Hi, next project: a crop-spraying quadcopter. The buyers are district plant-protection services, which buy by tender and lend the machines to village spray teams. Two people work small plots from a pickup, with no workshop nearby. Plan on 400 a year. It's a middle-priced product: price counts in the scoring, but so does a machine that still flies in its third season. They weigh and measure a sample, so our figures have to be honest.

It carries 30 L (30 kg) of spray and should take off at 70 kg, so 40 kg with battery and an empty tank. Their charging stations are for 51.8 V packs, and ours has to match. They want full-load hover on 8.6 kW or less, 10 minutes of it per charge, and a peak lift of at least 1.7 times the full weight for gusts. Ready to fly, it has to fit a 3 m square pad, blades turning. Packed, it goes in the pickup: 1,200 x 950 x 850 mm at most. Flow must be adjustable from 2 to 7 L/min, and drop size from about 220 to 300 microns, both in flight. The crew must see what's left in the tank to within a litre. The filler needs 80 mm clear, because they pour from cans. It gets sprayed, rained on and hosed down every evening. A damaged arm must be replaceable with hand tools and without cutting wires.

We machine, weld, wire and assemble in house, and have the usual subcontractors for sheet metal, castings, forgings, extrusions, composites, plastics and rubber of every sort, printing, coating and circuit boards.

**Design reasoning**

## What 70 kg asks of four rotors

At 70 kg each rotor lifts 172 N. My mass estimate comes out higher, about 46 kg without spray and 76 kg full, so I size for 186 N. For gusts I size each rotor for 350 N, which takes 2,500 rpm; its controller stops at 2,300 rpm and 296 N. A hard landing I take as 3 g: 76 x 9.81 x 3 / 4 = 560 N at each leg end.

## Fitting the pad, the pickup and the tank

| Choice | Taken | Alternative | Why it loses |
|---|---|---|---|
| Rotor | 1,244 mm | 1,500 mm | to clear the tank the arms grow 128 mm, and the blades then span 3.1 m, more than the pad |
| | | 1,100 mm | ideal hover power goes with 1/diameter: 13% more |
| Arm fold | sideways, along the body | downward | 702 mm to the rotor plus 78 mm of guard, from a hinge 535 mm above ground |
| Battery | upright, ahead of the tank | flat on the tank | 11.5 kg rises from 471 to about 755 mm, beside the filler |
| Drops | spinning discs | pressure nozzles | 2 to 7 L/min needs (7/2)² = 12 times the pressure, and drop size follows it |

The front hinges sit at 535 mm and the rear ones at 405 mm, so the folded front arms lie above the rear ones. The tank's rear corners are cut back for the rotors; the blade tips pass them by 38 mm. The spray's centre lies 108 mm behind the middle of the rotors. Battery and nose, in front, work against that; what extra load the rear rotors keep has yet to be summed.

## Arms that fold and still carry 350 N

The arm is a bought carbon tube, 50 mm outside with a 2 mm wall. At the socket's mouth it bends with 350 x 0.643 = 225 N m, and 225,000 / 3,480 mm³ = 65 MPa. What the lay-up allows, at its holes and glued end too, must come from the tube's maker.

A 10 mm pin stands 42 mm beside the tube's axis, so the leads run straight through the joint. At the hinge the moment is 246 N m. Over bush centres 48.5 mm apart that is 5.1 kN, or 42 MPa on 10 x 12 mm of bush, which bears about 250 at rest. A hooked lever closes past dead centre on the other side, and a spring plunger must be pulled before it opens. The fork is the same either way up, so one piece serves four corners.

The cross beams are 60 mm square, with 4 mm walls in front and 3 mm behind; the rails are 40 x 25 x 4 mm. Beside a weld 6061-T6 keeps about half its strength, so the frame's joints at 350 N, and legs and lugs at 560 N, are still to be worked out.

## Drives against their loads

| Drive | Needed | Available |
|---|---|---|
| Rotor, hover at 76 kg | 10.8 N m | 11 N m |
| Rotor, 350 N | 20.5 N m | 21 N m briefly |
| Controller, hover | 10.8 / 0.136 = 79 A | 80 A |
| Atomiser, 4 L/min at 8,000 rpm | 0.0667 kg/s x 29.3 m/s x 0.035 m = 0.068 N m | 0.07 N m |
| Pump, 4 L/min at 1.2 bar | 8 W in the liquid | about 52 W at the shaft |

Each rotor is driven directly by an outrunner on two 6002 bearings. Its blades fold on M8 bolts. At 2,500 rpm a 0.32 kg blade with its centre 0.27 m out pulls with about 6 kN. Yoke and strap hold the bolt in double shear: 6,000 / (2 x 36.6) = 82 MPa. The nylon root is weaker: pull, lift, fatigue and creep there need a sum before release.

## Spray system

The tank stands on four load cells, in a vee of rubber seats that centres it fore and aft. Four keepers stop it lifting but stand clear, so the cells carry the whole weight. Two pumps feed two 70 mm discs through valves and a flowmeter. The strainer sits on the drain plug, so one unscrewing empties the tank and brings the strainer out for cleaning. On a full tank that would pour pesticide over the hand, so a tap in the tank's floor is opened first, and a 12 mm hose from the kit, pushed on its barb, leads the liquid into a low tub; on the sump, a clogged strainer would hold the liquid back. Up to 3 mm x 260 x 136 mm, or 0.1 L, stays on the flat floor and leaves by the plug, so the gloves stay on.

## Materials and processes at 400 a year

| Pieces | Material | Process and what it asks |
|---|---|---|
| Beams, rails, lugs, end plates | 6061-T6 | sawn or laser cut, welded; end plates tapped and reamed afterwards |
| Forks, sockets, clamps, battery guides | 6061-T6 | extruded: one constant section, then machined |
| Legs | 6061-T6 tube | bent in one plane as T4, then aged to T6, which would crack in the bends |
| Trays, brackets, plates | 5052-H32 | laser cut, straight bends |
| Latch lever; blade yoke, strap | 7075-T6 | milled, as a laser leaves fine cracks |
| Motor base, bell cap; shaft | 6061-T6; stainless 420 | turned; the cap's vanes milled |
| Blades, 3,200 a year | PA6-GF30 | moulded over a core, which avoids thick sections that sink |
| Guards, tees; nose, pump cover | PA6-GF30; ASA | injection moulded, drafted |
| Controller cover | A380 | die cast |
| Tank; neck, sump, tap boss | HDPE | rotationally moulded; turned and welded in |
| Filler cap | PP | moulded, thread cut on a lathe |
| Rests, clips, atomiser bodies | acetal | laser cut or turned |
| Feet, seats; gaskets | EPDM; foam | compression moulded; die cut |

Wound stators, magnets, controllers, battery, pumps, valves, sensors and radio units are bought.

## Leads through a folding, wet frame

The pack plugs into a floating socket that feeds two copper bars and five keyed plugs. Each arm's power pair and signal lead run inside frame and tube. Three loose turns in the tube give 125 mm of slack, and folding takes 105. Controllers are potted, and every lead from the frame enters the nose through its own tight hole in a membrane.

## Assembly and repair

Weld the frame, then fit battery guides, arm rests, avionics, lower nose and legs. Build each arm complete on the bench, pin it on and fit its blades as a trimmed pair. Lower the tank in with its pumps and tap, connect the leads and close the nose. To change an arm, release its contacts from the plugs in the nose, draw the leads out, open the latch and remove one hinge pin.

## Check against the tender

- 30 L: met. The tank is marked at 30 L but holds about 47 L to the brim, so the controller refuses to start when overfilled.
- 70 kg at take-off: missed, about 76 kg; the 40 kg without spray is missed too, at about 46 kg.
- 8.6 kW hover: missed. 4 x 10.8 N m x 190 rad/s at 84% efficiency is 9.8 kW.
- 10 minutes: missed in full-load hover. 51.8 V x 30 Ah / 9.8 kW = 9.5 minutes to a flat pack. It lasts longer as the tank empties.
- Lift of 1.7: missed at 76 kg. On paper it is 1,390 / 746 N = 1.86, with the rotors' tilt taken off, but at 2,500 rpm, too near flutter; at the 2,300 that the controllers allow it is 1.58, and with the weight out 1.72.
- 51.8 V: met, 14 cells x 3.7 V; the buyer must still say which plug and data the stations use.
- 3 m pad: met, 2.70 m over the blades.
- Packed size: met, about 1,000 x 830 x 720 mm. Without the pack two people lift about 34.5 kg.
- Flow: the pumps are rated for 8 L/min together, so 7 is expected; both ends of the range are to be tested.
- Drops: 190 to 340 microns expected, to be tested.
- Reading to one litre: to be tested.
- Filler: met, 92 mm inside the sieve's rim.
- Hosing down: to be tested.
- Arm change: met, with hand tools and no cut wire.
- Third season: to be tested.
- Price: not costed; quotes for 400 a year are needed before a bid.

Weight is the first thing to cut, because the rotors have only 2% of continuous torque left, and that with the load shared evenly. About 6.5 kg must come out, to be worked out piece by piece from the arms inward without softening them: at 69.5 kg hover takes 9.8 x (69.5 / 76)^1.5 = 8.6 kW, which gives 10.8 minutes to a flat pack, 0.8 of them for landing, and leaves 10% of the torque. The 84% behind this is an estimate and the power has nothing to spare, so a hover at full load must confirm both power and minutes. At 166 A, and with age, the pack gives less than its 30 Ah, so 10 minutes isn't shown: its maker's curves must decide whether it has to grow. The blades should flutter at 2,800 to 3,000 rpm, not far above the 2,500 that 350 N would take. So the controllers cap them at 2,300, which leaves 22% to flutter and, once that weight is out, still lifts 1,390 x (2,300 / 2,500)² / 682 = 1.72 times the weight; a shielded spin test, with the blades wet through and hot, which softens nylon, has to confirm the flutter speed and, with so little above 1.7, the lift. The arms' sideways resonance, an estimated 19 to 26 Hz, reaches into the hover speeds, so bells and blade pairs are each balanced to 25 g mm. Dried spray upsets that, so tube or hinge must be stiffened until the resonance clears hover, 22 to 29 Hz with the weight out. The legs catch about 30 degrees of each disc's throw. That stays open: longer hangers must take the discs farther off. And with four rotors, one stopped motor brings the aircraft down. So the flight controller must be set to keep it inside a fence round the plot, below 10 m and 8 m/s, and, when a motor's speed signal stops and the aircraft tips past 30 degrees, to cut the other three within a tenth of a second. They have no brake, so from 2,300 rpm they run down with a time constant of about 0.066 kg m² x 241 rad/s / 17.4 N m = 0.9 s, and their thrust falls with the square of the speed. An empty aircraft, 39.5 kg once the weight is out, starts with 3 x 296 / 39.5 = 22.5 m/s². At the worst lean, about 40 degrees, it reaches 8 + 22.5 x 0.643 x 0.1 = 9.4 m/s before the cut and is down after 2.73 s, which makes 26 m; the dying thrust adds 18 m. That makes 44 m, and the crew keep everyone 50 m outside the fence. Whether small plots leave that room must be asked of the buyer. The model below doesn't have the 6.5 kg out yet, and isn't released until it has.

design.py (build123d, millimetres) builds the pieces and their assembly, and ends with product, the parts list, where each made piece names the folder of its shop programs. Its other words: bodies: what moves as one, the first standing still; joins: how the copies of a body hold; joints: a tree, each at 0 in the pose drawn; stops: copies that meet at the end of a range; cables: drawn only; order: each copy with the way it comes from, and how far; show: about six seconds of the product at work; bends: pressed aside as the other moves; carries: the load of its use; yearly: how many are made in a year; spec: the ratings, loads, sizes and flows of such a product; drives: what moves each axis; tools: tool points with their payload; balances: it walks, flies, swims or balances. Part 1 of 5:

FILE: design.py
"""Crop spraying quadcopter: 30 L tank, four folding arms, 49 inch folding rotors. The nose points to -y."""
import math
from functools import cache

from build123d import *


SIDES = (1, -1)
WALL = 2.5  # mouldings

# ---- Arms: place of the frame's end plate (x, y, z), heading, rise, length to the rotor axis
# Each rotor's axis lies in the upright plane of its arm, so that its side thrust leaves the reaction torque free to steer.
FRONT_ROOT, FRONT_HEADING, FRONT_RISE, FRONT_REACH = (175, -215, 538), -42, -4.5, 735
REAR_ROOT, REAR_HEADING, REAR_RISE, REAR_REACH = (253, 286, 400), 43.5, 8, 650
FRONT_FOLD, REAR_FOLD = 134.1, 136.75
TUBE_D, TUBE_WALL, TUBE_PAST = 50, 2, 36  # the tube ends this far beyond the rotor axis
LEAD_HOLE_D, LEAD_HOLE_X, LEAD_BUSH_D = 26, -210, 22

# ---- Frame
BEAM, FRONT_WALL, REAR_WALL, RAIL_WALL, GUSSET_T, GUSSET_L = 60, 4, 3, 4, 4, 40
DECK_SLOPE = 10  # the rails fall toward the tail
RAIL_W, RAIL_H, RAIL_X, RAIL_TAIL = 40, 25, 175, 100
RAIL_Z = (BEAM + RAIL_H) / 2  # above the rear beam's axis
RAIL_TOP, RAIL_OUT, RAIL_IN = RAIL_Z + RAIL_H / 2, RAIL_X + RAIL_W / 2, RAIL_X - RAIL_W / 2
BEAM_FRONT, BEAM_BACK = FRONT_ROOT[1] - BEAM / 2, FRONT_ROOT[1] + BEAM / 2
BEAM_TOP, BEAM_BOTTOM = FRONT_ROOT[2] + BEAM / 2, FRONT_ROOT[2] - BEAM / 2
PLATE_W, PLATE_H, PLATE_T, WAY_D = 98, 78, 8, 30
GROMMET_X, RAIL_WAY_D, RAIL_DROP_D, RAIL_DROP, TAIL_HOLE_X, CELL_HOLE_Y, THIN_WAY_D = 62, 20, 25, -8, 140, (-372, 74), 12  # cable ways
# Each lead crosses the front beam's wall in a tight hole of its own: (outward, up, diameter)
LEADS = {"front plus": (3.6, -3.6, 5.5), "front minus": (3.6, 3.6, 5.5), "rear plus": (-3.6, -3.6, 5.5), "rear minus": (-3.6, 3.6, 5.5), "front signal": (10, 0, 3.5),
         "rear signal": (-10, 0, 3.5), "spray": (0, 10, 4), "cell": (2.2, -10, 2.5), "link": (-2.2, -10, 2.5)}

# ---- Fold hinge: x along the tube from the pin, y toward the side to which the arm folds
PIN_D, PIN_Y, BUSH_D, BUSH_L = 10, 42, 12, 12
FORK_BACK, FORK_SEAT, FORK_TIP, FORK_H, FORK_GAP = -25, -13, 59, 78, 61
HORN_Y, FORK_EDGE, KNUCKLE_R = -44, 36, 13
FORK_SCREWS = [(y, z) for y in (-25, 25) for z in (-20, 20)]
FORK_DOWELS, FORK_DOWEL_D = [(0, z) for z in (-24, 24)], 5
FORK_SEAT_DEPTH, HORN_CHAMFER, LEAD_IN = 6.5, 2, 30  # a lead-in leans so many degrees from the way in
SOCKET_BACK, STOP_Y, STOP_D = FORK_SEAT + 1, -27, 6  # the stop screw is set to preload the arm against its hook
SOCKET_D, SOCKET_H, SOCKET_LUG, SOCKET_BORE = 58, 58.5, 53, 50.1
WINDOW_X, WINDOW_Z, WINDOW_W, WINDOW_H, WINDOW_R, WINDOW_FLOOR = 17, 12, 12, 16, 4.5, 36
COLLAR_X, COLLAR_W, COLLAR_D, COLLAR_FLAT, COLLAR_BORE, LEVER_SLOT = 45, 28, 68, 33.5, 58.1, 18.3
EAR_R, EAR_LEAN, EAR_D, EAR_FLOOR = 44, 40, 14, 35
LEVER_W, LEVER_PIN_D, LEVER_OPEN, HOOK_Y, HOOK_T = 18, 5, 110.4, HORN_Y, 10  # the open lever lies on its stop, 25 degrees past its balance
PIVOT = (EAR_R * math.sin(math.radians(EAR_LEAN)), EAR_R * math.cos(math.radians(EAR_LEAN)))
CATCH_D, CATCH_L, CATCH_PIN, CATCH_TRAVEL = 8, 9, 4, 4  # index plunger M8 x 1; its pin reaches 3 under the horn
CATCH_OUT, CATCH_NUT, CATCH_ROOM = 5, 4, 0.8  # free thread for the lock nut, and room between pin and cheek; the cheeks are faced on both sides
CATCH_Z = (FORK_GAP - CATCH_PIN) / 2 - CATCH_ROOM
GRIPS, GRIP_W, GRIP_DEPTH, LEVER_TOP = [(6, 22), (-26, 34)], 10, 2, 48  # thumb recess and channel: middle, length
TIP_SLOT_W, TIP_SLOT_Z, LEVER_PIN_THREAD = 8, 14.5, 7  # the hook ends in a fork

# ---- Motor end: z up from the tube's axis, x outward from the rotor axis
MOUNT_FROM, MOUNT_TO, MOUNT_W, MOUNT_TOP, MOUNT_T = -TUBE_PAST, TUBE_PAST, 88, 36, 6
RING_D, CLAMP_LUG, CLAMP_FOOT, CLAMP_Z, SLIT = 56, 8, -36, -31, 2
MOUNT_CLAMP_X = (-26, 0, 26)
GUARD_SCREWS, GUARD_POSTS = [(x, 4.5) for x in (-13, 13)], [(0, y) for y in (-37, 37)]
MOTOR_SCREWS = [(x, y) for x in (-20, 20) for y in (-36, 36)]
MOTOR_DOWEL_X, MOTOR_DOWEL_D, MOTOR_DOWEL_L = (-28, 28), 4, 20  # through base, mount and tube: they set the rotor's radius and its axis
BASE_D, BASE_FLANGE, BASE_STEP_D, STATOR_Z, STATOR_BORE, BASE_TOP = 94, 42, 50, 52, 44, 74
BEARING_SEAT, JOURNAL = 31.99, 15.005  # K7 and k5
SHAFT_D, BEARING_D, BEARING_W, BEARING_RING, BEARING_Z = 15, 32, 9, 20.4, (39, 65)  # 6002-2RS C3
SPACER_BORE, SPACER_D, SPACER_L = 15.25, 19, BEARING_Z[1] - BEARING_Z[0] - BEARING_W
STATOR_D, STATOR_H, SLOTS, MAGNETS, MAGNET_T = 126, 20, 36, 42, 3.3
BELL_D, BELL_BORE, BELL_FROM, BELL_TO, BELL_SPIGOT = 138, 134, 47, 86, 7
VANES, VANE_T, VANE_FROM, VANE_TO, FAN_TOP = 10, 3, 30, BELL_BORE / 2 - 3, BELL_TO - 1  # fan under the bell's cap
HUB_D, HUB_TOP, SEAT_D, BOSS_D, BOSS_TOP = 62, 93, 19, 30, 114
FLANGE_D, FLANGE_Z, FLANGE_NIP = 34, HUB_TOP - 2, 0.15  # the shaft's flange stands proud of the cap, so that the yoke's screws clamp it
NAVE_D, NAVE_END = 32, BASE_TOP + 1.5  # the cap's nave reaches down the shaft, for a press seat 15 long
UNBALANCE = 25  # g mm left at most in a bell, and between two blades of a pair: together grade G6.3 in hover
HUB_SCREW_R, HUB_SCREW_ANGLES = 22, (45, 135, 225, 315)
PIVOT_X, SLEEVE_D, ROOT_D, ROOT_H, CUFF_L, PAD_T, SPRING_H = 46, 12, 34, 16, 37, 1.5, 1
SLEEVE_L = SPRING_H + ROOT_H + 2 * PAD_T
YOKE_T, STRAP_T, STRAP_W = 8, 5, 36
BLADE_Z = HUB_TOP + YOKE_T + SPRING_H + PAD_T + ROOT_H / 2
STRAP_Z = BLADE_Z + ROOT_H / 2 + PAD_T
ROTOR_R = 622  # to clear the tank
BLADE_SWING = 180 - math.degrees(math.asin((ROOT_D + BOSS_D + 0.1) / 2 / PIVOT_X))  # until the cuff meets the shaft's boss
ROTOR_POSE = (87, 88, 83, 93)  # blades against the arm: front left, front right, rear left, rear right
# Blade sections: distance from the pivot, leading edge, trailing edge, pitch, thickness
BLADE = [(8, 14.5, -14.5, 0, 14.6), (36, 15.5, -15.5, 1, 14.2), (68, 21, -32, 11, 13), (106, 29, -57, 17, 11.5), (150, 33, -72, 17, 10.2), (215, 34, -66, 14, 9.6),
         (295, 32, -57, 12, 8.6), (380, 29, -48, 10, 7.2), (458, 24, -40, 9, 5.4), (522, 18, -34, 8, 3.7), (559, 12, -31, 7, 2.8), (ROTOR_R - PIVOT_X, 1, -27, 7, 2.2)]
CAMBER, CREST = 0.05, 0.2  # the section is thickest at a fifth of its chord: stiff in torsion with its mass forward, against flutter
# The core at the first nine sections: leading edge, trailing edge, thickness
CORE = [(11, -11, 5.2), (12, -12, 5.2), (17, -15, 4.8), (25, -22, 4.4), (29, -28, 4), (30, -24, 3.8), (28, -18, 3.4), (25, -10, 2.8), (19, 2, 1.8)]
CORE_EYE, CORE_PLATE, CORE_T, PIP_D = 19, 25, 5.4, 4
PIPS = [(3, 14), (3, -12), (5, 4), (7, 8)]  # section, and place across it
TRIM_PAD, TRIM_T = (468, 528, -12, 2), 0.5  # under the tip; sanding it off takes 310 g mm from the blade
GUARD_FLOOR, GUARD_WAIST, GUARD_RIM, GUARD_TAIL, TAIL_TOP = -40, 20, 48, -112, 28.5
WEEP_D, WEEP_Z, RUNNER_X, RUNNER_Y = 2, -6, 30, 44.5  # a hole in the guard's sunk field, and a runner along each edge of its floor
VENT_W, VENT_FROM, VENT_TO, VENT_Y = 28, 9, 19, 73.2  # air windows in the guard's flanks; they lie just under its waist
ESC_CLAMP_X, ESC_CLAMP_W, ESC_SCREW_Y, ESC_Z, ESC_T, ESC_WALL = (-180, -130), 33, 19, 29, 3, 2
ESC_FROM, ESC_TO, ESC_W, ESC_TOP, HOOD_TO, HOOD_W, HOOD_TOP = -228, -110, 74, 73, -78, 46, 70
ESC_COVER_SCREWS = [(x, y) for x in (-214, -124) for y in (-33, 33)]

# ---- Landing gear: each leg frame lies in a plane; its corners are (y, height in that plane)
LEG_D, LEG_WALL, LEG_R, LEG_X, LEG_LEAN = 25, 1.5, 50, 226, 7
LEG = [(-226, 460), (-306, 363), (-388, 0), (-222, 0), (-160, 130), (236, 130), (298, 0), (480, 0), (343, 376)]
LEG_BOLTS, LUG_T = (12, 38), 8  # from each end of the tube
LEG_PLUG_D, LEG_PLUG_L = LEG_D - 2 * LEG_WALL - 0.3, 50
FOOT_D, FOOT_L, FOOT_Y = 56, 70, (-291, 369)
BAR_HEIGHT = (310, 183)  # front and rear crossbar
TEE_D, TEE_L, TEE_REACH, TEE_SKEW, TEE_GAP, TEE_BOSS_H = 31, 46, 46, 6.7, 0.6, 10
TEE_SCREWS = [(23, 20), (19, -20), (-20, 2)]
CLIP_W, CLIP_D, CLIP_REACH, CLIP_LUG, CLIP_SCREW = 22, 32, 28, 5, 22
RADAR_CLIP_X, NOZZLE_X, SHEET = 60, 105, 2

# ---- Tank: corners (x, y, z) of its three blocks, for the left half
TANK_WALL, TANK_R, TANK_SIDE, TANK_FLOOR = 3, 12, 191, 238
TANK_LEDGE = [(-66, 622), (44, 657), (364, 602)]
TANK_SHOULDER = [(TANK_SIDE, 364, 497), (TANK_SIDE, 270, 463), (TANK_SIDE, -66, 559), *[(TANK_SIDE, y, z) for y, z in TANK_LEDGE], *[(110, y, z + 18) for y, z in TANK_LEDGE]]
TANK_CORNERS = [Plane((side * TANK_SIDE, 318, 0), z_dir=(side, 1, 0)) for side in SIDES]  # room for the rear rotors
TANK_CREST = [(130 - 0.08 * (z - 560), y, z) for y, z in ((354, 560), (-73, 600), (-73, 672), (-5, 702), (75, 709.5), (348, 661.4))]
TANK_KEEL = [(238, 322), (90, 256), (-46, 256)]
TANK_BELLY = [(150, 238, 530), (150, -46, 600), (150, -53, 410), *[(150, y, z) for y, z in TANK_KEEL], *[(130, y, z - 18) for y, z in TANK_KEEL]]
TANK_PANEL = [(62, 300), (62, 432), (200, 405), (200, 335), (110, 292)]  # sunk panel in each flank, (y, z)
TANK_MARK_Z, TANK_MARK_DEPTH = 564, 0.7  # the 30 L level, a line across the back
NECK_AT, NECK_D, NECK_H, NECK_SPIGOT, MOUTH_D = (0, 265, 688), 116, 22, 108, 102
NECK_PITCH, NECK_PILOT, NECK_THREAD, NECK_RELIEF, NECK_FLANGE, NECK_FLANGE_T = 5, 109.5, (-1.5, -14.5), 109, 119, 2  # M116 x 5, with a plain pilot above and a relief below
SIEVE_Z, SIEVE_SEAT, SIEVE_L = -8, 96, 85
CAP_D, CAP_LOBES, CAP_RIM_Z, CAP_SKIRT_Z, CAP_THREAD, CAP_BORE, CAP_GROOVE, CAP_SKIRT_D, VENT_D = 146, 12, -9, -19, (-4, -14), 111.3, NECK_D + 0.6, 122.4, 6
DOME_R, DOME_H = 44, 4  # the cap's middle is domed
GASKET_T, GASKET_SHEET, GASKET_D, GASKET_BORE = 2, 3, CAP_GROOVE + 0.4, 100  # squeezed and free thickness
KEEPER_Y, KEEPER_W, KEEPER_TOP, KEEPER_LIP, KEEPER_T, KEEPER_PITCH, KEEPER_SLOT = -35, 40, 98, 26, 3, 24, 10
FRONT_KEEPER_Y, FRONT_KEEPER_X = -270, 133  # under the rail
POCKET_L, POCKET_H, POCKET_DEPTH, KEEPER_PLAY = 56, 20, 22, 2  # the keepers stand clear in their pockets, so that the whole weight lies on the cells
SEAT_Y, SEAT_H, SEAT_SLOPE, CELL_H = (-325, 8), (7.7, 12.2), (6, -30), (27.6, 12)  # front and rear seats along the rail; their slopes centre the tank
CELL_SCREW_Y = ((-26, 26), (30, 44))
SUMP_Y, SUMP_D, SUMP_H, SUMP_SPIGOT, SUMP_WELL, SUMP_FLAT, PORT_Z = 18, 80, 18, 40, 26, 38, -9
DRAIN_D, DRAIN_END, DRAIN_THREAD, DRAIN_PITCH, DRAIN_CORE, DRAIN_THREAD_Z, DRAIN_SEAL_D = 46, -40, 30, 2, 27.8, (-17, -31), 34  # M30 x 2, O-ring 30 x 2.5
PLUG_WAIST, PLUG_FLANGE, PLUG_STEM, PLUG_END, RING_Z, RING_GROOVE, STRAINER_D = 21, 40, 28, -107, -35.5, 3.15, 16
SUMP_SCREWS = [(x, y) for x in (-12, 12) for y in (-27, 27)]
TAP_AT, TAP_BOSS_D, TAP_BOSS_H, TAP_SPIGOT, TAP_BORE = (112, 60), 28, 14, 22, 10  # beside the pump plate
TAP_THREAD, TAP_PITCH, TAP_SHANK, TAP_BODY, TAP_BODY_L = 16.66, 1.337, 12, 24, 28  # G 3/8
PUMP_PLATE_Z, PUMP_PLATE_T = TANK_FLOOR - SUMP_H, 3
PUMP_X, PUMP_DROP, PUMP_SCREW_Y, METER_Y, METER_SCREW_X, OUTLET_DROP = 48, 26, (5, 55), 100, 30, 30
PAN_FROM, PAN_TO, PAN_W, PAN_H, HOSE_D = -34, 116, 168, 70, 9
PAN_SCREWS = [(x, y) for x in (-91, 91) for y in (-10, 92)]
METER_SOCKETS, SEAL_T = [(side * x, z) for side in SIDES for x, z in ((49, -9), (35, -20))], 1.5
VALVE_SCREW_X, VALVE_EAR_T, VALVE_SPIGOT, VALVE_GROOVE_D, VALVE_RING_Z, METER_W = 12, 3, 8, 7.6, -4, 130  # flanged port with an O-ring 7.5 x 1.5

# ---- Atomisers: z up from the top of the body
ATOM_D, ATOM_L, ATOM_MOTOR_D, ATOM_MOTOR_L, ATOM_STEM_D, ATOM_PORT_Z, ATOM_SCREW_X = 42, 60, 28, 30, 25, -40, 17.5
HANGER_Y, HANGER_DROP, HANGER_T, ATOM_SEAT = 45, 35, 3, ATOM_MOTOR_D - 0.14
CHAMBER_D, CHAMBER_TOP, SPREADER_D, SPREADER_T, SPREADER_TUBE, JETS, JET_D, JET_R = 17, -34, 19, 4, 10, 8, 2, 6.8
SPINDLE_D, SPINDLE_FLAT, SPINDLE_END, SPINDLE_TAP = 6, 2.5, -71, 8
# At 8,000 rpm the rim runs at 29 m/s and makes drops of about 190 microns from 4 L/min, for 0.068 N m; at 3,000 rpm, 340 microns.
DISC_D, DISC_T, DISC_TEETH, DISC_NOTCH, DISC_WELL_R, DISC_WELL_DEPTH, DISC_HUB_D = 70, 2, 48, 3.2, 17, 5, 10  # to take the whole flow
DISC_VANES, DISC_VANE_T, DISC_VANE_H = 24, 1.2, 3

# ---- Nose: half of its plan at the seam, (x, y, corner radius)
SEAM, NOSE_TOP, NOSE_FLOOR, NOSE_FRONT, NOSE_BACK, LIP = 553, 603, BEAM_BOTTOM - WALL, -392, -178, 3.5
NOSE_PLAN = [(83, NOSE_FRONT, 16), (104, -293, 6), (172, -293, 16), (172, -150, 16), (130, -150, 14), (130, NOSE_BACK, 4)]
CROWN = [(64, -387, 594), (80, -293, 594), (100, -232, 594), (50, -305, 638), (57, -252, 646), (55, -240, 646)]
CROWN_LEDGE = [(76, -384, 592), (99, -293, 592), (124, -226, 592), (62, -366, 607), (80, -293, 607), (100, -236, 607)]
CHIN = [(93, -200, 516), (93, -320, 516), (72, -382, 516), (84, -222, 468), (82, -322, 468)]
ANTENNA_AT, CAMERA_Z, RECESS_W, RECESS_DEPTH, RECESS_TOP, STUD_HOLE = (141, -202), 526, 124, 5, 547, 12.5
SEAM_SCREW_Y, SEAM_TAB, WELL_AT, FLOOR_SCREW_AT, CHIN_HOLE_Y = -306, 2, (78, -207), (118, -222), -250
POST_AT, POST_TOP, CHIN_DRAIN_Y = (71, -377.5), 583, -305  # two screws from below draw the front of the seam shut; a duckbill drains the chin
SEAL_CORD, SEAL_GAP = 2, 1.3  # the seam's cord, free and squeezed
TRAY_Z, TRAY_T, TRAY_FRONT, TRAY_SCREW_X, TRAY_SCREW_Z, TRAY_BACK_W = 514, 3, -370, 26, 534, 76
BOARD_Y, BOARD_L, BOARD_W, BOARD_T, BOARD_R, BOARD_LIFT = -342, 124, 52, 1.6, 3, 5
BOARD_HOLES = [(x, y) for x in (-57, 57) for y in (-21, 21)]
HEADERS = {"front right": (-44, 20), "rear right": (-34, 20), "controller": (-17, 20), "radars": (0, 20), "battery": (11, 20), "supply": (22, 20), "rear left": (34, 20), "front left": (44, 20),
           "right spray": (-44, -20), "receiver": (-29, -20), "right cell": (-15, -20), "camera": (-1, -20), "left cell": (13, -20), "radio": (27, -20), "left spray": (43, -20)}
MODULE_Y, MODULE_SCREW_X, RADIO_X, RADIO_SCREW = -290, 28, 50, 26
GEL_D, GEL_H, GEL_Y = 9, 10, (-14, 14)  # the flight controller floats at 15 Hz on four gel mounts, under the slowest rotor speed
LINK_THREAD, LINK_L, LINK_NOSE_X, LINK_TAIL_X = 8, 34, 72, 60  # two link aerials hang in the plastic chin and two under the rear beam
INLET_Y, INLET_FRONT, INLET_SCREW_X, POLE_Z, POLE_X = -211, -250, 43, (591, 575), 12
INLET_FACE, INLET_ROOM = NOSE_TOP + 1.5, 3  # the pack stands on its guides, this far clear of the inlet
INLET_TOP, INLET_BOSS, INLET_SEAL_W, INLET_SEAL_T, INLET_BUSH_D, INLET_EAR_T = BEAM_TOP + 30, (60, 22), 6, 4, 9, 5  # the inlet floats 1 mm on rubber bushes
BULKHEAD_X, BULKHEAD_T, BULKHEAD_PRESS, AERIAL_WAY, AERIAL_D = 113, 8, 1, (-240, 580), 2
BUS_L, BUS_H, BUS_T, PLUG_X = 164, 12, 4, (-72, -52, 30, 52, 72)
SOCKET_BASE, PLUG_TOP = 9, 30  # each power socket is bolted to both bars from behind, by its two tapped terminals

# ---- Battery
PACK_W, PACK_FRONT, PACK_BACK, PACK_BOTTOM, PACK_TOP, PACK_RIBS = 240, -172, -80, 312, 630, 17
GUIDE_Y, GUIDE_FROM, GUIDE_TO, GUIDE_W, GUIDE_GAP, GUIDE_SCREW = -106, 470, 590, 48, 17, 19
GUIDE_SHIM, SHIM_H = 2, 24  # picked from 0.5 to 4 for each rail, to centre the guides on the inlet; their screw holes are drilled from the inlet's seat after welding
GUIDE_X = RAIL_IN - GUIDE_SHIM
GUIDE_FLANGE, GUIDE_FLARE = 6, 4.5  # the mouth opens so far each way
LOCK_Z, LOCK_D, LOCK_L, LOCK_PIN, LOCK_TRAVEL, GUIDE_WEB = 575, 10, 17, 5, 5, 8  # index plunger M10 x 1
HANDLE_Y, HANDLE_TOP = -148, 672
LID_SEAM_Z, BUTTON_AT, BUTTON_D, LID_LUG_AT, FLANK_NOTCH_Y = 594, (-101, -112), 12, (102, -91), -150

# ---- Arm rests, front and rear. Each carries a clip: centre of the folded tube (x, z), and the slope at which the tube leaves it
REST_Y, REST_FACE, REST_T, REST_SCREW = (-86, 85), (210, 215), 15, 5.5
ARM_CLIPS = ((265.3, 539.5, -3.3), (337.5, 389.2, 5.8))
JAW_BACK, JAW_SEAT, JAW_SCREW, JAW_Y, JAW_TIP = -47, -34, 13, 32, 28
JAW = [(JAW_SEAT, JAW_Y, 9), (JAW_TIP, JAW_Y, 1.5), (JAW_TIP, 41, 7), (-8, 46, 60), (JAW_BACK, 46, 22)]  # half of the clip, about the tube's centre
NUB_X, NUB_D, NUB_H, NUB_STUD = 17.5, 15, 10, 8  # the tube squeezes 3 mm past each rubber nub: about 20 N at a front motor, 40 N at a rear one
PAD = [(-15, -17, 12), (70, -20, 12), (98, 24, 5), (-15, 20, 12)]
PAD_THICK, BUFFER_H, BUFFER_SEAT = 3, 10, 2.5  # a buffer in the clip's back presses the tube against the nubs


# ================================================================ frames of reference
def rad(degrees):
    return math.radians(degrees)


class Arm:
    """One arm: side +1 is left; hand +1 folds and spins anticlockwise, seen from above."""

    def __init__(self, number, name, side, front):
        x, y, z = FRONT_ROOT if front else REAR_ROOT
        heading, rise, self.reach = (FRONT_HEADING, FRONT_RISE, FRONT_REACH) if front else (REAR_HEADING, REAR_RISE, REAR_REACH)
        self.number, self.name, self.side, self.front, self.hand = number, name, side, front, side if front else -side
        self.root = Pos(side * x, y, z) * Rot(0, 0, heading if side > 0 else 180 - heading) * Rot(0, -rise, 0)
        self.hinge = self.root * Pos(PLATE_T - FORK_BACK, 0, 0)
        self.fork = self.hinge * Rot(0 if self.hand > 0 else 180, 0, 0)
        self.pin = self.hinge * Pos(0, self.hand * PIN_Y, 0)
        self.latch = self.hinge * Pos(COLLAR_X, 0, 0) * Rot(0, 0, 0 if self.hand > 0 else 180)
        self.pivot = self.hinge * Pos(COLLAR_X - COLLAR_W / 2, self.hand * PIVOT[0], PIVOT[1])
        self.catch = self.latch * Pos(0, HOOK_Y - HOOK_T, CATCH_Z) * Rot(90, 0, 0)
        self.motor = self.root * Pos(self.reach, 0, 0)
        self.rotor = self.motor * Rot(0, 0, ROTOR_POSE[number - 1] * side)
        self.blades = [self.rotor * Rot(0, 0, turn) * Pos(PIVOT_X, 0, BLADE_Z) for turn in (0, 180)]


ARMS = [Arm(1, "front left", 1, True), Arm(2, "front right", -1, True), Arm(3, "rear left", 1, False), Arm(4, "rear right", -1, False)]
DECK = Pos(0, *REAR_ROOT[1:]) * Rot(-DECK_SLOPE, 0, 0)  # the rear beam's axis, y along the rails
NECK = Pos(NECK_AT) * Pos(0, 0, NECK_H)  # the filler's rim
DOWN, TO_FRONT, TO_REAR = Rot(180, 0, 0), Rot(90, 0, 0), Rot(-90, 0, 0)  # where a part's own +z points


def outward(side):
    return Rot(0, side * 90, 0)


def spot(frame, *point):
    return (frame * Pos(*point)).position


def way(frame, *direction):
    return (spot(frame, *direction) - frame.position).normalized()


def rail_z(y):
    """Height of the rails' centre line."""
    return REAR_ROOT[2] + RAIL_Z / math.cos(rad(DECK_SLOPE)) + (REAR_ROOT[1] - y) * math.tan(rad(DECK_SLOPE))


def along_rail(y):
    return (y - spot(DECK, 0, 0, RAIL_Z).Y) / math.cos(rad(DECK_SLOPE))


def leg_frame(side):
    return Location(Plane((side * LEG_X, 0, FOOT_D / 2), x_dir=(0, 1, 0), z_dir=(math.cos(rad(LEG_LEAN)), 0, side * math.sin(rad(LEG_LEAN)))))


def leg_bolts(end):
    """The two bolts at the front (0) or rear (1) end of a leg, in its plane."""
    a, b = (Vector(p) for p in (LEG[:2], LEG[:-3:-1])[end])
    return [tuple(a + (b - a).normalized() * s)[:2] for s in LEG_BOLTS]


def tee_frame(side, end):
    top, foot = (Vector(p) for p in (LEG[1:3], LEG[:-3:-1])[end])
    origin = spot(leg_frame(side), *(foot + (top - foot) * (BAR_HEIGHT[end] / top.Y)))
    inward = Vector(-side, 0, 0)
    return Location(Plane(origin, x_dir=inward, z_dir=inward.cross(way(leg_frame(side), *(top - foot)))))


BARS = [Pos(0, tee_frame(1, end).position.Y, tee_frame(1, end).position.Z) for end in (0, 1)]
TEES = [tee_frame(side, end) for side in SIDES for end in (0, 1)]
RADAR = BARS[0] * Pos(0, 0, CLIP_LUG)
CLIPS = [BARS[0] * Pos(side * RADAR_CLIP_X, 0, 0) for side in SIDES] + [BARS[1] * Pos(side * NOZZLE_X, 0, 0) * Rot(-90, 0, 0) * Rot(0, 180, 0) for side in SIDES]
NOZZLES = [BARS[1] * Pos(side * NOZZLE_X, HANGER_Y, -HANGER_DROP) for side in SIDES]
PUMP_DECK = Pos(0, 0, PUMP_PLATE_Z - PUMP_PLATE_T)
TAP = Pos(*TAP_AT, TANK_FLOOR)
TAP_SEAT = TAP * Pos(0, 0, -TAP_BOSS_H) * DOWN
PUMPS = [PUMP_DECK * Pos(side * PUMP_X, 0, -PUMP_DROP) for side in SIDES]
NOSE_DRAFT = 2
CAMERA = Pos(0, NOSE_FRONT + RECESS_DEPTH + (SEAM - CAMERA_Z) * math.tan(rad(NOSE_DRAFT)), CAMERA_Z) * Rot(90 + NOSE_DRAFT, 0, 0)
CHEEK = Vector(NOSE_PLAN[1][:2]) - Vector(NOSE_PLAN[0][:2])  # the nose's flank, in plan
CHEEK_X = NOSE_PLAN[0][0] + CHEEK.X * (SEAM_SCREW_Y - NOSE_FRONT) / CHEEK.Y
SEAM_SCREWS = [Location(Plane((side * CHEEK_X, SEAM_SCREW_Y, SEAM), x_dir=(0, 0, 1), z_dir=(side * CHEEK.Y, -CHEEK.X, 0))) for side in SIDES]
BOARD = Pos(0, BOARD_Y, TRAY_Z + TRAY_T + BOARD_LIFT)
NOSE_LINKS = [Pos(side * LINK_NOSE_X, MODULE_Y, TRAY_Z) * DOWN for side in SIDES]
TAIL_LINKS = [DECK * Pos(side * LINK_TAIL_X, 0, -BEAM / 2) * DOWN for side in SIDES]
LOW, HIGH = (Align.CENTER, Align.CENTER, Align.MIN), (Align.CENTER, Align.CENTER, Align.MAX)


# ================================================================ shape helpers
def outline(corners):
    """A face through corners (x, y) or (x, y, radius)."""
    points, ends = [Vector(c[0], c[1]) for c in corners], []
    for k, (p, c) in enumerate(zip(points, corners)):
        r = c[2] if len(c) > 2 else 0
        a, b = (points[k - 1] - p).normalized(), (points[(k + 1) % len(points)] - p).normalized()
        half = rad(a.get_angle(b)) / 2
        ends.append((p + a * (r / math.tan(half)), p + (a + b).normalized() * (r / math.sin(half) - r), p + b * (r / math.tan(half))) if r else (p, None, p))
    edges = []
    for (start, middle, end), following in zip(ends, ends[1:] + ends[:1]):
        if middle is not None:
            edges.append(Edge.make_three_point_arc(start, middle, end))
        if (following[0] - end).length > 1e-6:
            edges.append(Edge.make_line(end, following[0]))
    face = Face(Wire(edges))
    return face if face.normal_at().Z > 0 else -face


def both(half):
    """Corners of the +x half, followed by their mirror images."""
    return [*half, *[(-c[0], *c[1:]) for c in reversed(half)]]


def oblong(x0, x1, y0, y1, r):
    return [(x0, y0, r), (x1, y0, r), (x1, y1, r), (x0, y1, r)]


def inset(corners, by):
    """The anticlockwise outline moved inward, with concentric corners."""
    points, moved = [Vector(c[0], c[1]) for c in corners], []
    for k, (p, c) in enumerate(zip(points, corners)):
        a, b = (p - points[k - 1]).normalized(), (points[(k + 1) % len(points)] - p).normalized()
        q = p + Vector(-a.Y - b.Y, a.X + b.X) * (by / (1 + a.dot(b)))
        moved.append((q.X, q.Y, max(c[2] - math.copysign(1, a.cross(b).Z) * by, 0.6) if len(c) > 2 and c[2] else 0))
    return moved


def stack(*levels):
    """A straight-sided solid through (z, corners) levels."""
    return Solid.make_loft([Pos(0, 0, z) * outline(corners).outer_wire() for z, corners in levels], ruled=True)


def drafted(corners, z0, z1, draft=1.5):
    """A solid with these corners at z0, narrowing toward z1."""
    return stack((z0, corners), (z1, inset(corners, abs(z1 - z0) * math.tan(rad(draft)))))


def faceted(half, radius, wall=0, cuts=()):
    """The convex block round these points and their mirror images, with rounded edges; with a wall, the room inside it."""
    hull = ConvexPolyhedron(both(half), mode=Mode.PRIVATE).solid()
    core = hull
    for plane in [*map(Plane, hull.faces()), *cuts]:
        core = core.split(plane.offset(-radius), Keep.BOTTOM)
    return offset(core, radius - wall, kind=Kind.ARC, mode=Mode.PRIVATE).solid()


def turned(section):
    """A solid of revolution about z from (radius, z) corners."""
    return Solid.revolve(Plane.XZ * outline(section), 360, Axis.Z)


def bore(frame, d, depth):
    """A hole that starts at the frame's origin and runs along its -z."""
    return frame * Solid.make_cylinder(d / 2, depth, Plane.XY.offset(-depth))


def tapped(frame, d, core, thread, depth):
    """A blind tapped hole with its drill point."""
    return frame * turned([(0, 0), (d / 2, 0), (d / 2, -thread), (core / 2, -thread), (core / 2, -depth), (0, -depth - 0.3 * core)])


def elbow(inside, thickness, run, rise):
    """Section of sheet that lies on z = 0, and turns up with its outer face at x = 0."""
    return [(0, 0, inside + thickness), (run, 0), (run, thickness), (thickness, thickness, inside), (thickness, rise), (0, rise)]


# ================================================================ frame: aluminium box sections, TIG welded
def beam_holes(front):
    """(place, diameter) of each hole through one wall of a beam, in the beam's own coordinates."""
    if not front:
        return [hole for side in SIDES for hole in ((Pos(side * RAIL_X, RAIL_DROP, BEAM / 2), RAIL_DROP_D), (Pos(side * TAIL_HOLE_X, 0, -BEAM / 2) * DOWN, THIN_WAY_D),
                                                     (Pos(side * LINK_TAIL_X, 0, -BEAM / 2) * DOWN, LINK_THREAD))]
    y, z = FRONT_ROOT[1:]
    return [hole for side in SIDES for hole in (
        (Pos(side * GROMMET_X, -BEAM / 2, 0) * TO_FRONT, WAY_D),
        (Pos(side * RAIL_X, BEAM / 2, rail_z(BEAM_BACK) - z) * TO_REAR, RAIL_WAY_D),
        (Pos(side * TRAY_SCREW_X, -BEAM / 2, TRAY_SCREW_Z - z) * TO_FRONT, 4),
        (Pos(side * WELL_AT[0], WELL_AT[1] - y, BEAM / 2), 4),
        (Pos(side * INLET_SCREW_X, INLET_Y - y, BEAM / 2), 4),
        (Pos(side * FLOOR_SCREW_AT[0], FLOOR_SCREW_AT[1] - y, -BEAM / 2) * DOWN, 4))]


def beam_ends(front):
    """The planes of a beam's two mitres, in its own coordinates."""
    place = Pos(0, *FRONT_ROOT[1:]) if front else DECK
    return [Plane(spot(place.inverse() * arm.root, 0, 0, 0), z_dir=way(place.inverse() * arm.root, 1, 0, 0)) for arm in ARMS if arm.front == front]


def make_beam(front):
    wall = FRONT_WALL if front else REAR_WALL
    with BuildPart() as beam:
        with BuildSketch(Plane.YZ):
            Rectangle(BEAM, BEAM)
            Rectangle(BEAM - 2 * wall, BEAM - 2 * wall, mode=Mode.SUBTRACT)
        extrude(amount=REAR_ROOT[0] + BEAM, both=True)
        for mitre in beam_ends(front):
            split(bisect_by=mitre, keep=Keep.BOTTOM)
        add([bore(place, d, wall) for place, d in beam_holes(front)], mode=Mode.SUBTRACT)
    return beam.part


def make_front_beam():
    return make_beam(True)


def make_rear_beam():
    return make_beam(False)


KEEPER_SCREW_Y = (-KEEPER_PITCH / 2, KEEPER_PITCH / 2)


def rail_flank(out, y, z):
    return (DECK * Pos(0, 0, RAIL_Z)).inverse() * Pos(out * RAIL_W / 2, y, z) * outward(out)


def rail_holes(side):
    holes = [(Pos(0, RAIL_DROP, -RAIL_H / 2) * DOWN, RAIL_DROP_D), *[(Pos(0, y, RAIL_H / 2), THIN_WAY_D) for y in CELL_HOLE_Y]]
    holes += [(Pos(0, SEAT_Y[end] + y, RAIL_H / 2), 4) for end in (0, 1) for y in CELL_SCREW_Y[end]]
    holes += [(Pos(side * RAIL_W / 2, KEEPER_Y + y, 0) * outward(side), 4) for y in KEEPER_SCREW_Y]
    holes += [(Pos(0, FRONT_KEEPER_Y + y, -RAIL_H / 2) * DOWN, 4) for y in KEEPER_SCREW_Y]
    return holes + [(rail_flank(side, y, rail_z(y) + z), 4) for y in REST_Y for z in (-REST_SCREW, REST_SCREW)]


def guide_holes(side):
    return [(rail_flank(-side, GUIDE_Y + y, rail_z(GUIDE_Y)), 4) for y in (-GUIDE_SCREW, GUIDE_SCREW)]


def rail_end():
    """The cut that meets the front beam."""
    return Plane((0, along_rail(BEAM_BACK), 0), z_dir=way(DECK.inverse(), 0, 1, 0))


def make_rail(side):
    with BuildPart() as rail:
        with BuildSketch(Plane.XZ.offset(-RAIL_TAIL)):
            Rectangle(RAIL_W, RAIL_H)
            Rectangle(RAIL_W - 2 * RAIL_WALL, RAIL_H - 2 * RAIL_WALL, mode=Mode.SUBTRACT)
        extrude(amount=RAIL_TAIL - along_rail(BEAM_BACK) + RAIL_H)
        split(bisect_by=rail_end(), keep=Keep.TOP)
        add([bore(place, d, RAIL_WALL) for place, d in rail_holes(side) + guide_holes(side)], mode=Mode.SUBTRACT)
    return rail.part


def make_left_rail():
    return make_rail(1)


def make_right_rail():
    return make_rail(-1)


def make_gusset():
    """Leads the rail's bending moment into the front beam's top wall"""
    rise, fall = BEAM_TOP - rail_z(BEAM_BACK) - RAIL_H / 2 / math.cos(rad(DECK_SLOPE)), GUSSET_L * math.tan(rad(DECK_SLOPE))
    with BuildPart() as gusset:
        with BuildSketch():
            add(outline([(0, -rise), (GUSSET_L, -rise - fall), (GUSSET_L, 3 - rise - fall), (3, 0), (0, 0)]))
        extrude(amount=GUSSET_T)
    return gusset.part


def make_end_plate():
    with BuildPart() as plate:
        with BuildSketch():
            RectangleRounded(PLATE_W, PLATE_H, 6)
            Circle(WAY_D / 2, mode=Mode.SUBTRACT)
            with Locations(FORK_SCREWS):
                Circle(3, mode=Mode.SUBTRACT)  # M6
            with Locations(FORK_DOWELS):
                Circle(FORK_DOWEL_D / 2 - 0.01, mode=Mode.SUBTRACT)
        extrude(amount=PLATE_T)
    return plate.part


def make_lug(end):
    """The tab to which a leg is bolted, drawn in the leg's plane; its top edge follows the underside of the frame."""
    near, far = (Vector(p) for p in leg_bolts(end))
    down = (far - near).normalized()
    across = Vector(-down.Y, down.X)

    def top(y):
        z = rail_z(y) - RAIL_H / 2 / math.cos(rad(DECK_SLOPE)) if end else BEAM_BOTTOM
        return y, (z - FOOT_D / 2 + LEG_D / 2 * math.sin(rad(LEG_LEAN))) / math.cos(rad(LEG_LEAN))

    front, rear = (326, 376) if end else (-224, -189)
    with BuildPart() as lug:
        with BuildSketch():
            add(outline([top(front), (*tuple(far + down * 11 - across * 12)[:2], 8), (*tuple(far + down * 11 + across * 12)[:2], 8), top(rear)]))
            with Locations(leg_bolts(end)):
                Circle(2.75, mode=Mode.SUBTRACT)
        extrude(amount=LUG_T)
    return lug.part


def make_front_lug():
    return make_lug(0)


def make_rear_lug():
    return make_lug(1)


def guide_profile():
    with BuildSketch() as profile:
        Rectangle(3, GUIDE_W, align=(Align.MAX, Align.CENTER))
        with Locations((0, GUIDE_GAP / 2 + 1.5), (0, -GUIDE_GAP / 2 - 1.5)):
            Rectangle(GUIDE_X - PACK_W / 2 - 1, 3, align=(Align.MAX, Align.CENTER))
        with Locations((-LOCK_L, 0)):
            Rectangle(GUIDE_WEB, GUIDE_GAP + 4, align=(Align.MIN, Align.CENTER))
        with Locations([(3 - LOCK_L, side * (GUIDE_GAP + GUIDE_FLANGE) / 2) for side in SIDES]):
            Rectangle(GUIDE_X - PACK_W / 2 - 1 - LOCK_L + 3, GUIDE_FLANGE, align=(Align.MAX, Align.CENTER))
        fillet(profile.vertices(), 1)
    return profile.sketch


GUIDE_SCREWS = [Pos(0, y, rail_z(GUIDE_Y) - GUIDE_FROM) * outward(1) for y in (-GUIDE_SCREW, GUIDE_SCREW)]
GUIDE_LOCK = Pos(0, 0, LOCK_Z - GUIDE_FROM) * outward(1)
FLARE_Y, FLARE_DEPTH = GUIDE_GAP / 2 - 0.5, (GUIDE_FLARE + 0.5) / math.tan(rad(LEAD_IN))  # the foot of the vee that flares each flange


def make_battery_guide():
    with BuildPart() as guide:
        extrude(guide_profile(), amount=GUIDE_TO - GUIDE_FROM)
        add([bore(place, 4.5, 3) for place in GUIDE_SCREWS] + [bore(GUIDE_LOCK, LOCK_D, LOCK_L)], mode=Mode.SUBTRACT)
        with BuildSketch(Plane.YZ):
            with Locations([(side * FLARE_Y, GUIDE_TO - GUIDE_FROM) for side in SIDES]):
                add(outline([(0, -FLARE_DEPTH), (GUIDE_FLARE + 0.5, 0), (-GUIDE_FLARE - 0.5, 0)]))
        extrude(amount=-RAIL_W, mode=Mode.SUBTRACT)
    return guide.part


def make_guide_shim():
    with BuildPart() as shim:
        with BuildSketch():
            RectangleRounded(GUIDE_W + 4, SHIM_H, 2)
            with Locations((-GUIDE_SCREW, 0), (GUIDE_SCREW, 0)):
                Circle(2.25, mode=Mode.SUBTRACT)
        extrude(amount=GUIDE_SHIM)
    return shim.part


def rest_screws(end):
    return [Pos(REST_FACE[end], rail_z(REST_Y[end]) + z, REST_T / 2) * outward(1) for z in (-REST_SCREW, REST_SCREW)]


def clip_frame(end):
    """Where the clip lies in its rest's plane."""
    x, z, slope = ARM_CLIPS[end]
    return Pos(x, z, 0) * Rot(0, 0, slope)


def jaw_screws(x):
    return [Pos(x, side * JAW_SCREW, REST_T / 2) * outward(1) for side in SIDES]


JAW_STOP, JAW_HEAD = Pos(JAW_SEAT, 0, REST_T / 2) * outward(1), 2.5
RESTS = [Pos(0, y, 0) * Rot(90, 90 - 90 * side, 0) * Pos(0, 0, -REST_T / 2) for y in REST_Y for side in SIDES]
JAWS = [rest * clip_frame(n // 2) for n, rest in enumerate(RESTS)]
JAW_NUBS = [Pos(NUB_X, side * JAW_Y, REST_T / 2) * Rot(side * 90, 0, 0) for side in SIDES]


def rest_outline(end):
    def behind(by, up, r):
        return *tuple(spot(clip_frame(end), JAW_BACK - by, up, 0))[:2], r

    face = REST_FACE[end]
    if end:
        return [(RAIL_OUT, 492, 3), (face, 492, 3), (face, 464, 3), (255, 464, 20), behind(0, 56, 22), behind(0, -21, 3), behind(21, -21, 10), (262, 412, 12), (240, 422, 15), (RAIL_OUT, 452, 10)]
    return [(RAIL_OUT, 465, 3), (face, 465, 3), (face, 521.5, 1), behind(0, -20.5, 1), behind(0, 34, 4), (RAIL_OUT, 576, 18)]


def make_rest(end):
    with BuildPart() as rest:
        extrude(outline(rest_outline(end)), amount=REST_T)
        add([bore(place, 4.5, REST_FACE[end] - RAIL_OUT) for place in rest_screws(end)], mode=Mode.SUBTRACT)
        add([tapped(clip_frame(end) * place, 4, 3.3, 12, 15) for place in jaw_screws(JAW_BACK)], mode=Mode.SUBTRACT)
    return rest.part


def make_front_arm_rest():
    return make_rest(0)


def make_rear_arm_rest():
    return make_rest(1)


def make_arm_clip():
    """Two jaws round the folded tube; their rubber nubs close behind it."""
    with BuildPart() as clip:
        extrude(outline([*JAW, *[(x, -y, r) for x, y, r in reversed(JAW)]]), amount=REST_T)
        add([hole for place in jaw_screws(JAW_SEAT) for hole in (bore(place, 4.5, JAW_SEAT - JAW_BACK), bore(place, 8, JAW_HEAD))], mode=Mode.SUBTRACT)
        add([bore(place, 4, REST_T) for place in (JAW_STOP, *JAW_NUBS)], mode=Mode.SUBTRACT)  # M4
    return clip.part


def make_arm_pad():
    """Rubber paddle that shields the tank from the folded front arm."""
    with BuildPart() as pad:
        with BuildSketch():
            add(outline(PAD))
            Circle(2.25, mode=Mode.SUBTRACT)
        extrude(amount=PAD_THICK)
    return pad.part


KEEPER_L, KEEPER_SCREWS = KEEPER_TOP + KEEPER_T - BEAM / 2 - 3, [(KEEPER_TOP + KEEPER_T - RAIL_Z, y) for y in KEEPER_SCREW_Y]


def make_tank_keeper():
    """The slots set its lip clear of the moulded pocket."""
    with BuildPart() as keeper:
        extrude(Plane.XZ * outline(elbow(KEEPER_T, KEEPER_T, KEEPER_L, KEEPER_LIP)), amount=KEEPER_W / 2, both=True)
        with BuildSketch():
            with Locations(KEEPER_SCREWS):
                SlotOverall(KEEPER_SLOT, 4.5)
        extrude(amount=KEEPER_T, mode=Mode.SUBTRACT)
    return keeper.part


def make_front_keeper():
    """Reaches from under the rail into the tank's belly, and keeps the tank's front from lifting."""
    with BuildPart() as keeper:
        with BuildSketch():
            add(outline(oblong(FRONT_KEEPER_X - RAIL_X, RAIL_W / 2 - 2, -KEEPER_W / 2, KEEPER_W / 2, 4)))
            with Locations([(0, y) for y in KEEPER_SCREW_Y]):
                Circle(2.25, mode=Mode.SUBTRACT)
        extrude(amount=KEEPER_T)
    return keeper.part


def make_seat(end, width, length):
    """Rubber wedge between a load cell and the tank's shoulder."""
    with BuildPart() as seat:
        add(drafted(oblong(-width / 2, width / 2, -length / 2, length / 2, 5), 0, 2 * SEAT_H[end]))
        split(bisect_by=Plane((0, 0, SEAT_H[end]), z_dir=(0, math.sin(rad(SEAT_SLOPE[end])), math.cos(rad(SEAT_SLOPE[end])))), keep=Keep.BOTTOM)
    return seat.part


def make_tank_seat():
    return make_seat(0, 30, 36)


def make_rear_tank_seat():
    return make_seat(1, 24, 24)


# ================================================================ landing gear
def make_leg():
    with BuildPart() as leg:
        with BuildLine() as path:
            FilletPolyline(*LEG, radius=LEG_R)
        with BuildSketch(Plane(LEG[0], z_dir=Vector(LEG[1]) - Vector(LEG[0]))):
            Circle(LEG_D / 2)
            Circle(LEG_D / 2 - LEG_WALL, mode=Mode.SUBTRACT)
        sweep(path=path.wire())
        with Locations(leg_bolts(0) + leg_bolts(1)):
            Cylinder(2.75, 2 * LEG_D, mode=Mode.SUBTRACT)
    return leg.part


LEG_PLUG = [(0, 0), (LEG_PLUG_D / 2, 0), (LEG_PLUG_D / 2, LEG_PLUG_L - 1), (LEG_PLUG_D / 2 - 1, LEG_PLUG_L), (0, LEG_PLUG_L)]
LEG_ENDS = [Location(Plane(a, x_dir=(0, 0, 1), z_dir=Vector(b) - Vector(a))) for a, b in (LEG[:2], LEG[:-3:-1])]


def make_leg_plug():
    """Keeps the bolts from crushing the tube."""
    with BuildPart() as plug:
        with BuildSketch(Plane.XZ):
            add(outline(LEG_PLUG))
        revolve(axis=Axis.Z)
        add([bore(Pos(LEG_PLUG_D / 2, 0, z) * outward(1), 5.5, LEG_PLUG_D) for z in LEG_BOLTS], mode=Mode.SUBTRACT)
    return plug.part


def bar_length(end):
    return round(2 * tee_frame(1, end).position.X - LEG_D - 10)


def make_crossbar(end):
    with BuildPart() as bar:
        with BuildSketch(Plane.YZ):
            Circle(LEG_D / 2)
            Circle(LEG_D / 2 - LEG_WALL, mode=Mode.SUBTRACT)
        extrude(amount=bar_length(end) / 2, both=True)
    return bar.part


def make_front_crossbar():
    return make_crossbar(0)


def make_rear_crossbar():
    return make_crossbar(1)


def make_foot():
    with BuildPart() as foot:
        half = [(LEG_D / 2 - 0.4, FOOT_L / 2 - 5), (LEG_D / 2 + 4, FOOT_L / 2 - 5), (LEG_D / 2 + 5.5, 4, 1), (FOOT_D / 2 - 7, 4, 1), (FOOT_D / 2 - 6, FOOT_L / 2, 1), (FOOT_D / 2 - 0.6, FOOT_L / 2, 4)]
        with BuildSketch(Plane.XZ):
            add(outline([*half, (FOOT_D / 2, 0), *[(c[0], -c[1], *c[2:]) for c in reversed(half)]]))
        revolve(axis=Axis.Z)
    return foot.part


def tee_tubes(leg_d, bar_d, longer=0):
    leg = Rot(0, 0, -TEE_SKEW) * TO_REAR * Solid.make_cylinder(leg_d / 2, TEE_L + 2 * longer, Plane.XY.offset(-TEE_L / 2 - longer))
    return [leg, outward(1) * Solid.make_cylinder(bar_d / 2, TEE_REACH + longer)]


def tee_bores():
    return tee_tubes(LEG_D, LEG_D + 0.02, 1)

def make_tee_half(hole):
    with BuildPart() as half:
        add(tee_tubes(TEE_D, TEE_D - 0.4))
        with Locations(TEE_SCREWS):
            Cone(5, 4.6, TEE_BOSS_H, align=LOW)
        add(tee_bores(), mode=Mode.SUBTRACT)
        with Locations(TEE_SCREWS):
            Cone(hole / 2 - 0.1, hole / 2 + 0.1, TEE_BOSS_H, align=LOW, mode=Mode.SUBTRACT)
        with Locations([(x, y, TEE_BOSS_H) for x, y in TEE_SCREWS]):
            Cone(3.7, 4, 8, align=LOW, mode=Mode.SUBTRACT)
        split(bisect_by=Plane.XY.offset(TEE_GAP / 2))
    return half.part


def make_tee_cap():
    return make_tee_half(3.9)


def make_tee_seat():
    with BuildPart() as seat:
        add(mirror(make_tee_half(2.8), Plane.XY, mode=Mode.PRIVATE))
    return seat.part


def clip_profile():
    with BuildSketch() as profile:
        Circle(CLIP_D / 2)
        Rectangle(CLIP_REACH, 2 * CLIP_LUG, align=(Align.MIN, Align.CENTER))
        fillet(profile.vertices().filter_by(lambda v: v.X > 0), 1.6)
        Circle(LEG_D / 2, mode=Mode.SUBTRACT)
        Rectangle(2 * CLIP_REACH, SLIT, align=(Align.MIN, Align.CENTER), mode=Mode.SUBTRACT)
    return profile.sketch


def make_bar_clip():
    with BuildPart() as clip:
        extrude(Plane.YZ * clip_profile(), amount=CLIP_W / 2, both=True)
        add([bore(Pos(0, CLIP_SCREW, CLIP_LUG), 4.5, CLIP_LUG), bore(Pos(0, CLIP_SCREW, 0), 4, CLIP_LUG)], mode=Mode.SUBTRACT)
    return clip.part


RADAR_EDGE, RADAR_BACK, RADAR_TAB, RADAR_TALL = 16.5, 80, 56, 62
RADAR_SCREWS = [Pos(x, RADAR_EDGE + SHEET, 38) * TO_REAR for x in (-18, 18)] + [Pos(x, 54, SHEET) for x in (-28, 28)]


def make_radar_bracket():
    with BuildPart() as bracket:
        with BuildSketch():
            add(outline(oblong(-RADAR_CLIP_X - CLIP_W / 2, RADAR_CLIP_X + CLIP_W / 2, RADAR_EDGE, RADAR_BACK, 3)))
            with Locations((0, RADAR_EDGE)):
                Rectangle(RADAR_TAB + 6, 12, mode=Mode.SUBTRACT)  # bend relief
        extrude(amount=SHEET)
        extrude(Pos(0, RADAR_EDGE, 0) * (Plane.YZ * outline(elbow(SHEET, SHEET, 8, RADAR_TALL))), amount=RADAR_TAB / 2, both=True)
        add([bore(place, 4.5, SHEET) for place in RADAR_SCREWS + [Pos(side * RADAR_CLIP_X, CLIP_SCREW, SHEET) for side in SIDES]], mode=Mode.SUBTRACT)
    return bracket.part


# ================================================================ fold hinge and latch
FORK_PLAN = [(FORK_BACK, HORN_Y), (FORK_TIP, HORN_Y, 4), (FORK_TIP, -24, 6), (26, -20, 12), (KNUCKLE_R, PIN_Y + KNUCKLE_R, 12),
             (FORK_SEAT + 1, PIN_Y + KNUCKLE_R, 10), (FORK_SEAT + 1, FORK_EDGE, 5.5), (FORK_BACK, FORK_EDGE)]
SOCKET_PLAN = [(SOCKET_BACK, 0), (COLLAR_X - COLLAR_W / 2, 0), (COLLAR_X - COLLAR_W / 2, 34, 4), (22, SOCKET_LUG - 1, 8), (-10, SOCKET_LUG - 1, 10), (SOCKET_BACK, 30)]


def fork_profile(stock=0):
    """The channel, with this much left on both faces of each cheek."""
    outer, inner = FORK_H / 2 + stock, FORK_GAP / 2 - stock
    half = [(FORK_SEAT, inner, 1), (FORK_TIP, inner, stock), (FORK_TIP, outer, stock), (FORK_BACK, outer, stock)]
    return outline([*[(x, -z, r) for x, z, r in reversed(half)], *half])


def make_hinge_fork():
    """The same either way up, so that one piece serves all four corners."""
    with BuildPart() as fork:
        extrude(Plane.XZ * fork_profile(), amount=2 * PIN_Y, both=True)
        extrude(outline(FORK_PLAN), amount=FORK_H, both=True, mode=Mode.INTERSECT)
        with Locations((0, PIN_Y)):
            Cylinder(PIN_D / 2, 2 * FORK_H, mode=Mode.SUBTRACT)
        with Locations(Plane.YZ.offset(FORK_SEAT)):
            Cylinder(WAY_D / 2, 30, mode=Mode.SUBTRACT)
            with Locations(FORK_SCREWS):
                CounterBoreHole(3.3, 5.5, FORK_SEAT_DEPTH, 20)
            with Locations((STOP_Y, 0)):
                Hole(STOP_D / 2, 20)  # M6
            with Locations(FORK_DOWELS):
                Hole((FORK_DOWEL_D + 0.03) / 2, 20)
        with BuildSketch(Plane.YZ):
            rise = HORN_CHAMFER / math.tan(rad(LEAD_IN))
            with Locations([(HORN_Y, side * FORK_H / 2) for side in SIDES]):
                add(outline([(HORN_CHAMFER, 0), (0, rise), (-HORN_CHAMFER, 0), (0, -rise)]))  # lead-in for the hook and its catch
        extrude(amount=FORK_TIP, both=True, mode=Mode.SUBTRACT)
    return fork.part


def socket_profile():
    with BuildSketch() as profile:
        Circle(SOCKET_D / 2)
        add(outline([(0, -SOCKET_H / 2), (SOCKET_LUG, -SOCKET_H / 2), (SOCKET_LUG, SOCKET_H / 2), (0, SOCKET_H / 2)]))
    return profile.sketch


def make_arm_socket():
    with BuildPart() as socket:
        extrude(outline(SOCKET_PLAN), amount=SOCKET_H / 2, both=True)
        with BuildSketch(Plane.YZ.offset(SOCKET_BACK)):
            Circle(SOCKET_D / 2)
        extrude(amount=FORK_TIP - SOCKET_BACK)
        with Locations(Plane.YZ.offset(FORK_TIP)):
            Hole(SOCKET_BORE / 2)
            Cone(SOCKET_BORE / 2, SOCKET_BORE / 2 + 0.5, 0.5, align=HIGH, mode=Mode.SUBTRACT)
        with Locations((0, PIN_Y)):
            Cylinder(BUSH_D / 2, 2 * SOCKET_H, mode=Mode.SUBTRACT)
        with BuildSketch(Plane.XZ.offset(-WINDOW_FLOOR)):
            with Locations((WINDOW_X, WINDOW_Z), (WINDOW_X, -WINDOW_Z)):
                RectangleRounded(WINDOW_W, WINDOW_H, WINDOW_R)
        extrude(amount=-SOCKET_LUG, mode=Mode.SUBTRACT)
        with Locations((COLLAR_X, 0, 0)):
            Cylinder(2, 2 * SOCKET_D, mode=Mode.SUBTRACT)  # M4, for the screw that pins collar, socket and tube
    return socket.part


def collar_profile():
    with BuildSketch() as profile:
        Circle(COLLAR_D / 2)
        add(outline([(-EAR_D / 2 - 3, 25), (EAR_D / 2 + 3, 25), (EAR_D / 2, EAR_R + EAR_D / 2, 6), (-EAR_D / 2, EAR_R + EAR_D / 2, 6)]))
        with Locations(Rot(0, 0, EAR_LEAN) * Pos(0, -COLLAR_FLAT)):
            Rectangle(30, 6, align=(Align.CENTER, Align.MAX), mode=Mode.SUBTRACT)  # flat for the screw's head
        fillet([v for v in profile.vertices() if 30 < v.Y < 34], 5.5)
        Circle(COLLAR_BORE / 2, mode=Mode.SUBTRACT)
    return profile.sketch


COLLAR_SCREW = Rot(EAR_LEAN, 0, 0) * DOWN * Pos(0, 0, COLLAR_FLAT)


def make_latch_collar():
    with BuildPart() as collar:
        extrude(Plane.YZ * collar_profile(), amount=COLLAR_W / 2, both=True)
        with Locations((0, 0, EAR_FLOOR)):
            Box(LEVER_SLOT, COLLAR_D, 30, align=LOW, mode=Mode.SUBTRACT)
        with Locations(Pos(0, 0, EAR_R) * outward(1)):
            Cylinder(LEVER_PIN_D / 2, 2 * COLLAR_W, mode=Mode.SUBTRACT)
        add(bore(COLLAR_SCREW, 4.5, 8), mode=Mode.SUBTRACT)
    return collar.part


LEVER = [(HOOK_Y, 22, 3), (HOOK_Y, FORK_H / 2 + 2.2, 2.1), (-39, FORK_H / 2 + 2.2, 2.1), (-36, FORK_H / 2, 2.1), (15, FORK_H / 2, 4), (24, 26.5, 6), (34, 26.5, 6), (39.5, 38, 2),
         (32, 45.5, 8), (20, LEVER_TOP, 20), (HOOK_Y - HOOK_T, LEVER_TOP, 7), (HOOK_Y - HOOK_T, 16, 6), (-58, 10, 2), (-52, 8, 2)]


def make_latch_lever():
    """Hooks over the fork's horn, whose edge stands just above its pivot: it shuts past dead centre, and flight loads can't lift it."""
    with BuildPart() as lever:
        extrude(Plane.YZ * outline(LEVER), amount=LEVER_W / 2, both=True)
        with Locations(Pos(0, *PIVOT) * outward(1)):
            Cylinder(LEVER_PIN_D / 2 + 0.05, 2 * LEVER_W, mode=Mode.SUBTRACT)
        with BuildSketch(Plane.XY.offset(LEVER_TOP)):
            for y, length in GRIPS:
                with Locations((0, y)):
                    SlotOverall(length, GRIP_W, rotation=90)
        extrude(amount=-GRIP_DEPTH, mode=Mode.SUBTRACT)
        with BuildSketch(Plane.XZ.offset(-HOOK_Y)):
            SlotCenterToCenter(2 * TIP_SLOT_Z, TIP_SLOT_W, rotation=90)
        extrude(amount=2 * HOOK_T, mode=Mode.SUBTRACT)
        add(bore(Pos(0, HOOK_Y, CATCH_Z) * TO_REAR, CATCH_D, HOOK_T), mode=Mode.SUBTRACT)  # M8 x 1
    return lever.part


def tube_length(reach):
    return reach - (PLATE_T - FORK_BACK) + TUBE_PAST - SOCKET_BACK


def make_arm_tube(reach):
    with BuildPart() as tube:
        with BuildSketch(Plane.YZ.offset(SOCKET_BACK)):
            Circle(TUBE_D / 2)
            Circle(TUBE_D / 2 - TUBE_WALL, mode=Mode.SUBTRACT)
        extrude(amount=tube_length(reach))
        add(bore(Pos(COLLAR_X, 0, -TUBE_D / 2) * DOWN, 4.2, 5), mode=Mode.SUBTRACT)
        top = Pos(reach - (PLATE_T - FORK_BACK), 0, TUBE_D / 2)
        add([bore(top * Pos(LEAD_HOLE_X, 0, 0), LEAD_HOLE_D, 10), *[bore(top * Pos(x, 0, 0), MOTOR_DOWEL_D + 0.05, 5) for x in MOTOR_DOWEL_X]], mode=Mode.SUBTRACT)
    return tube.part
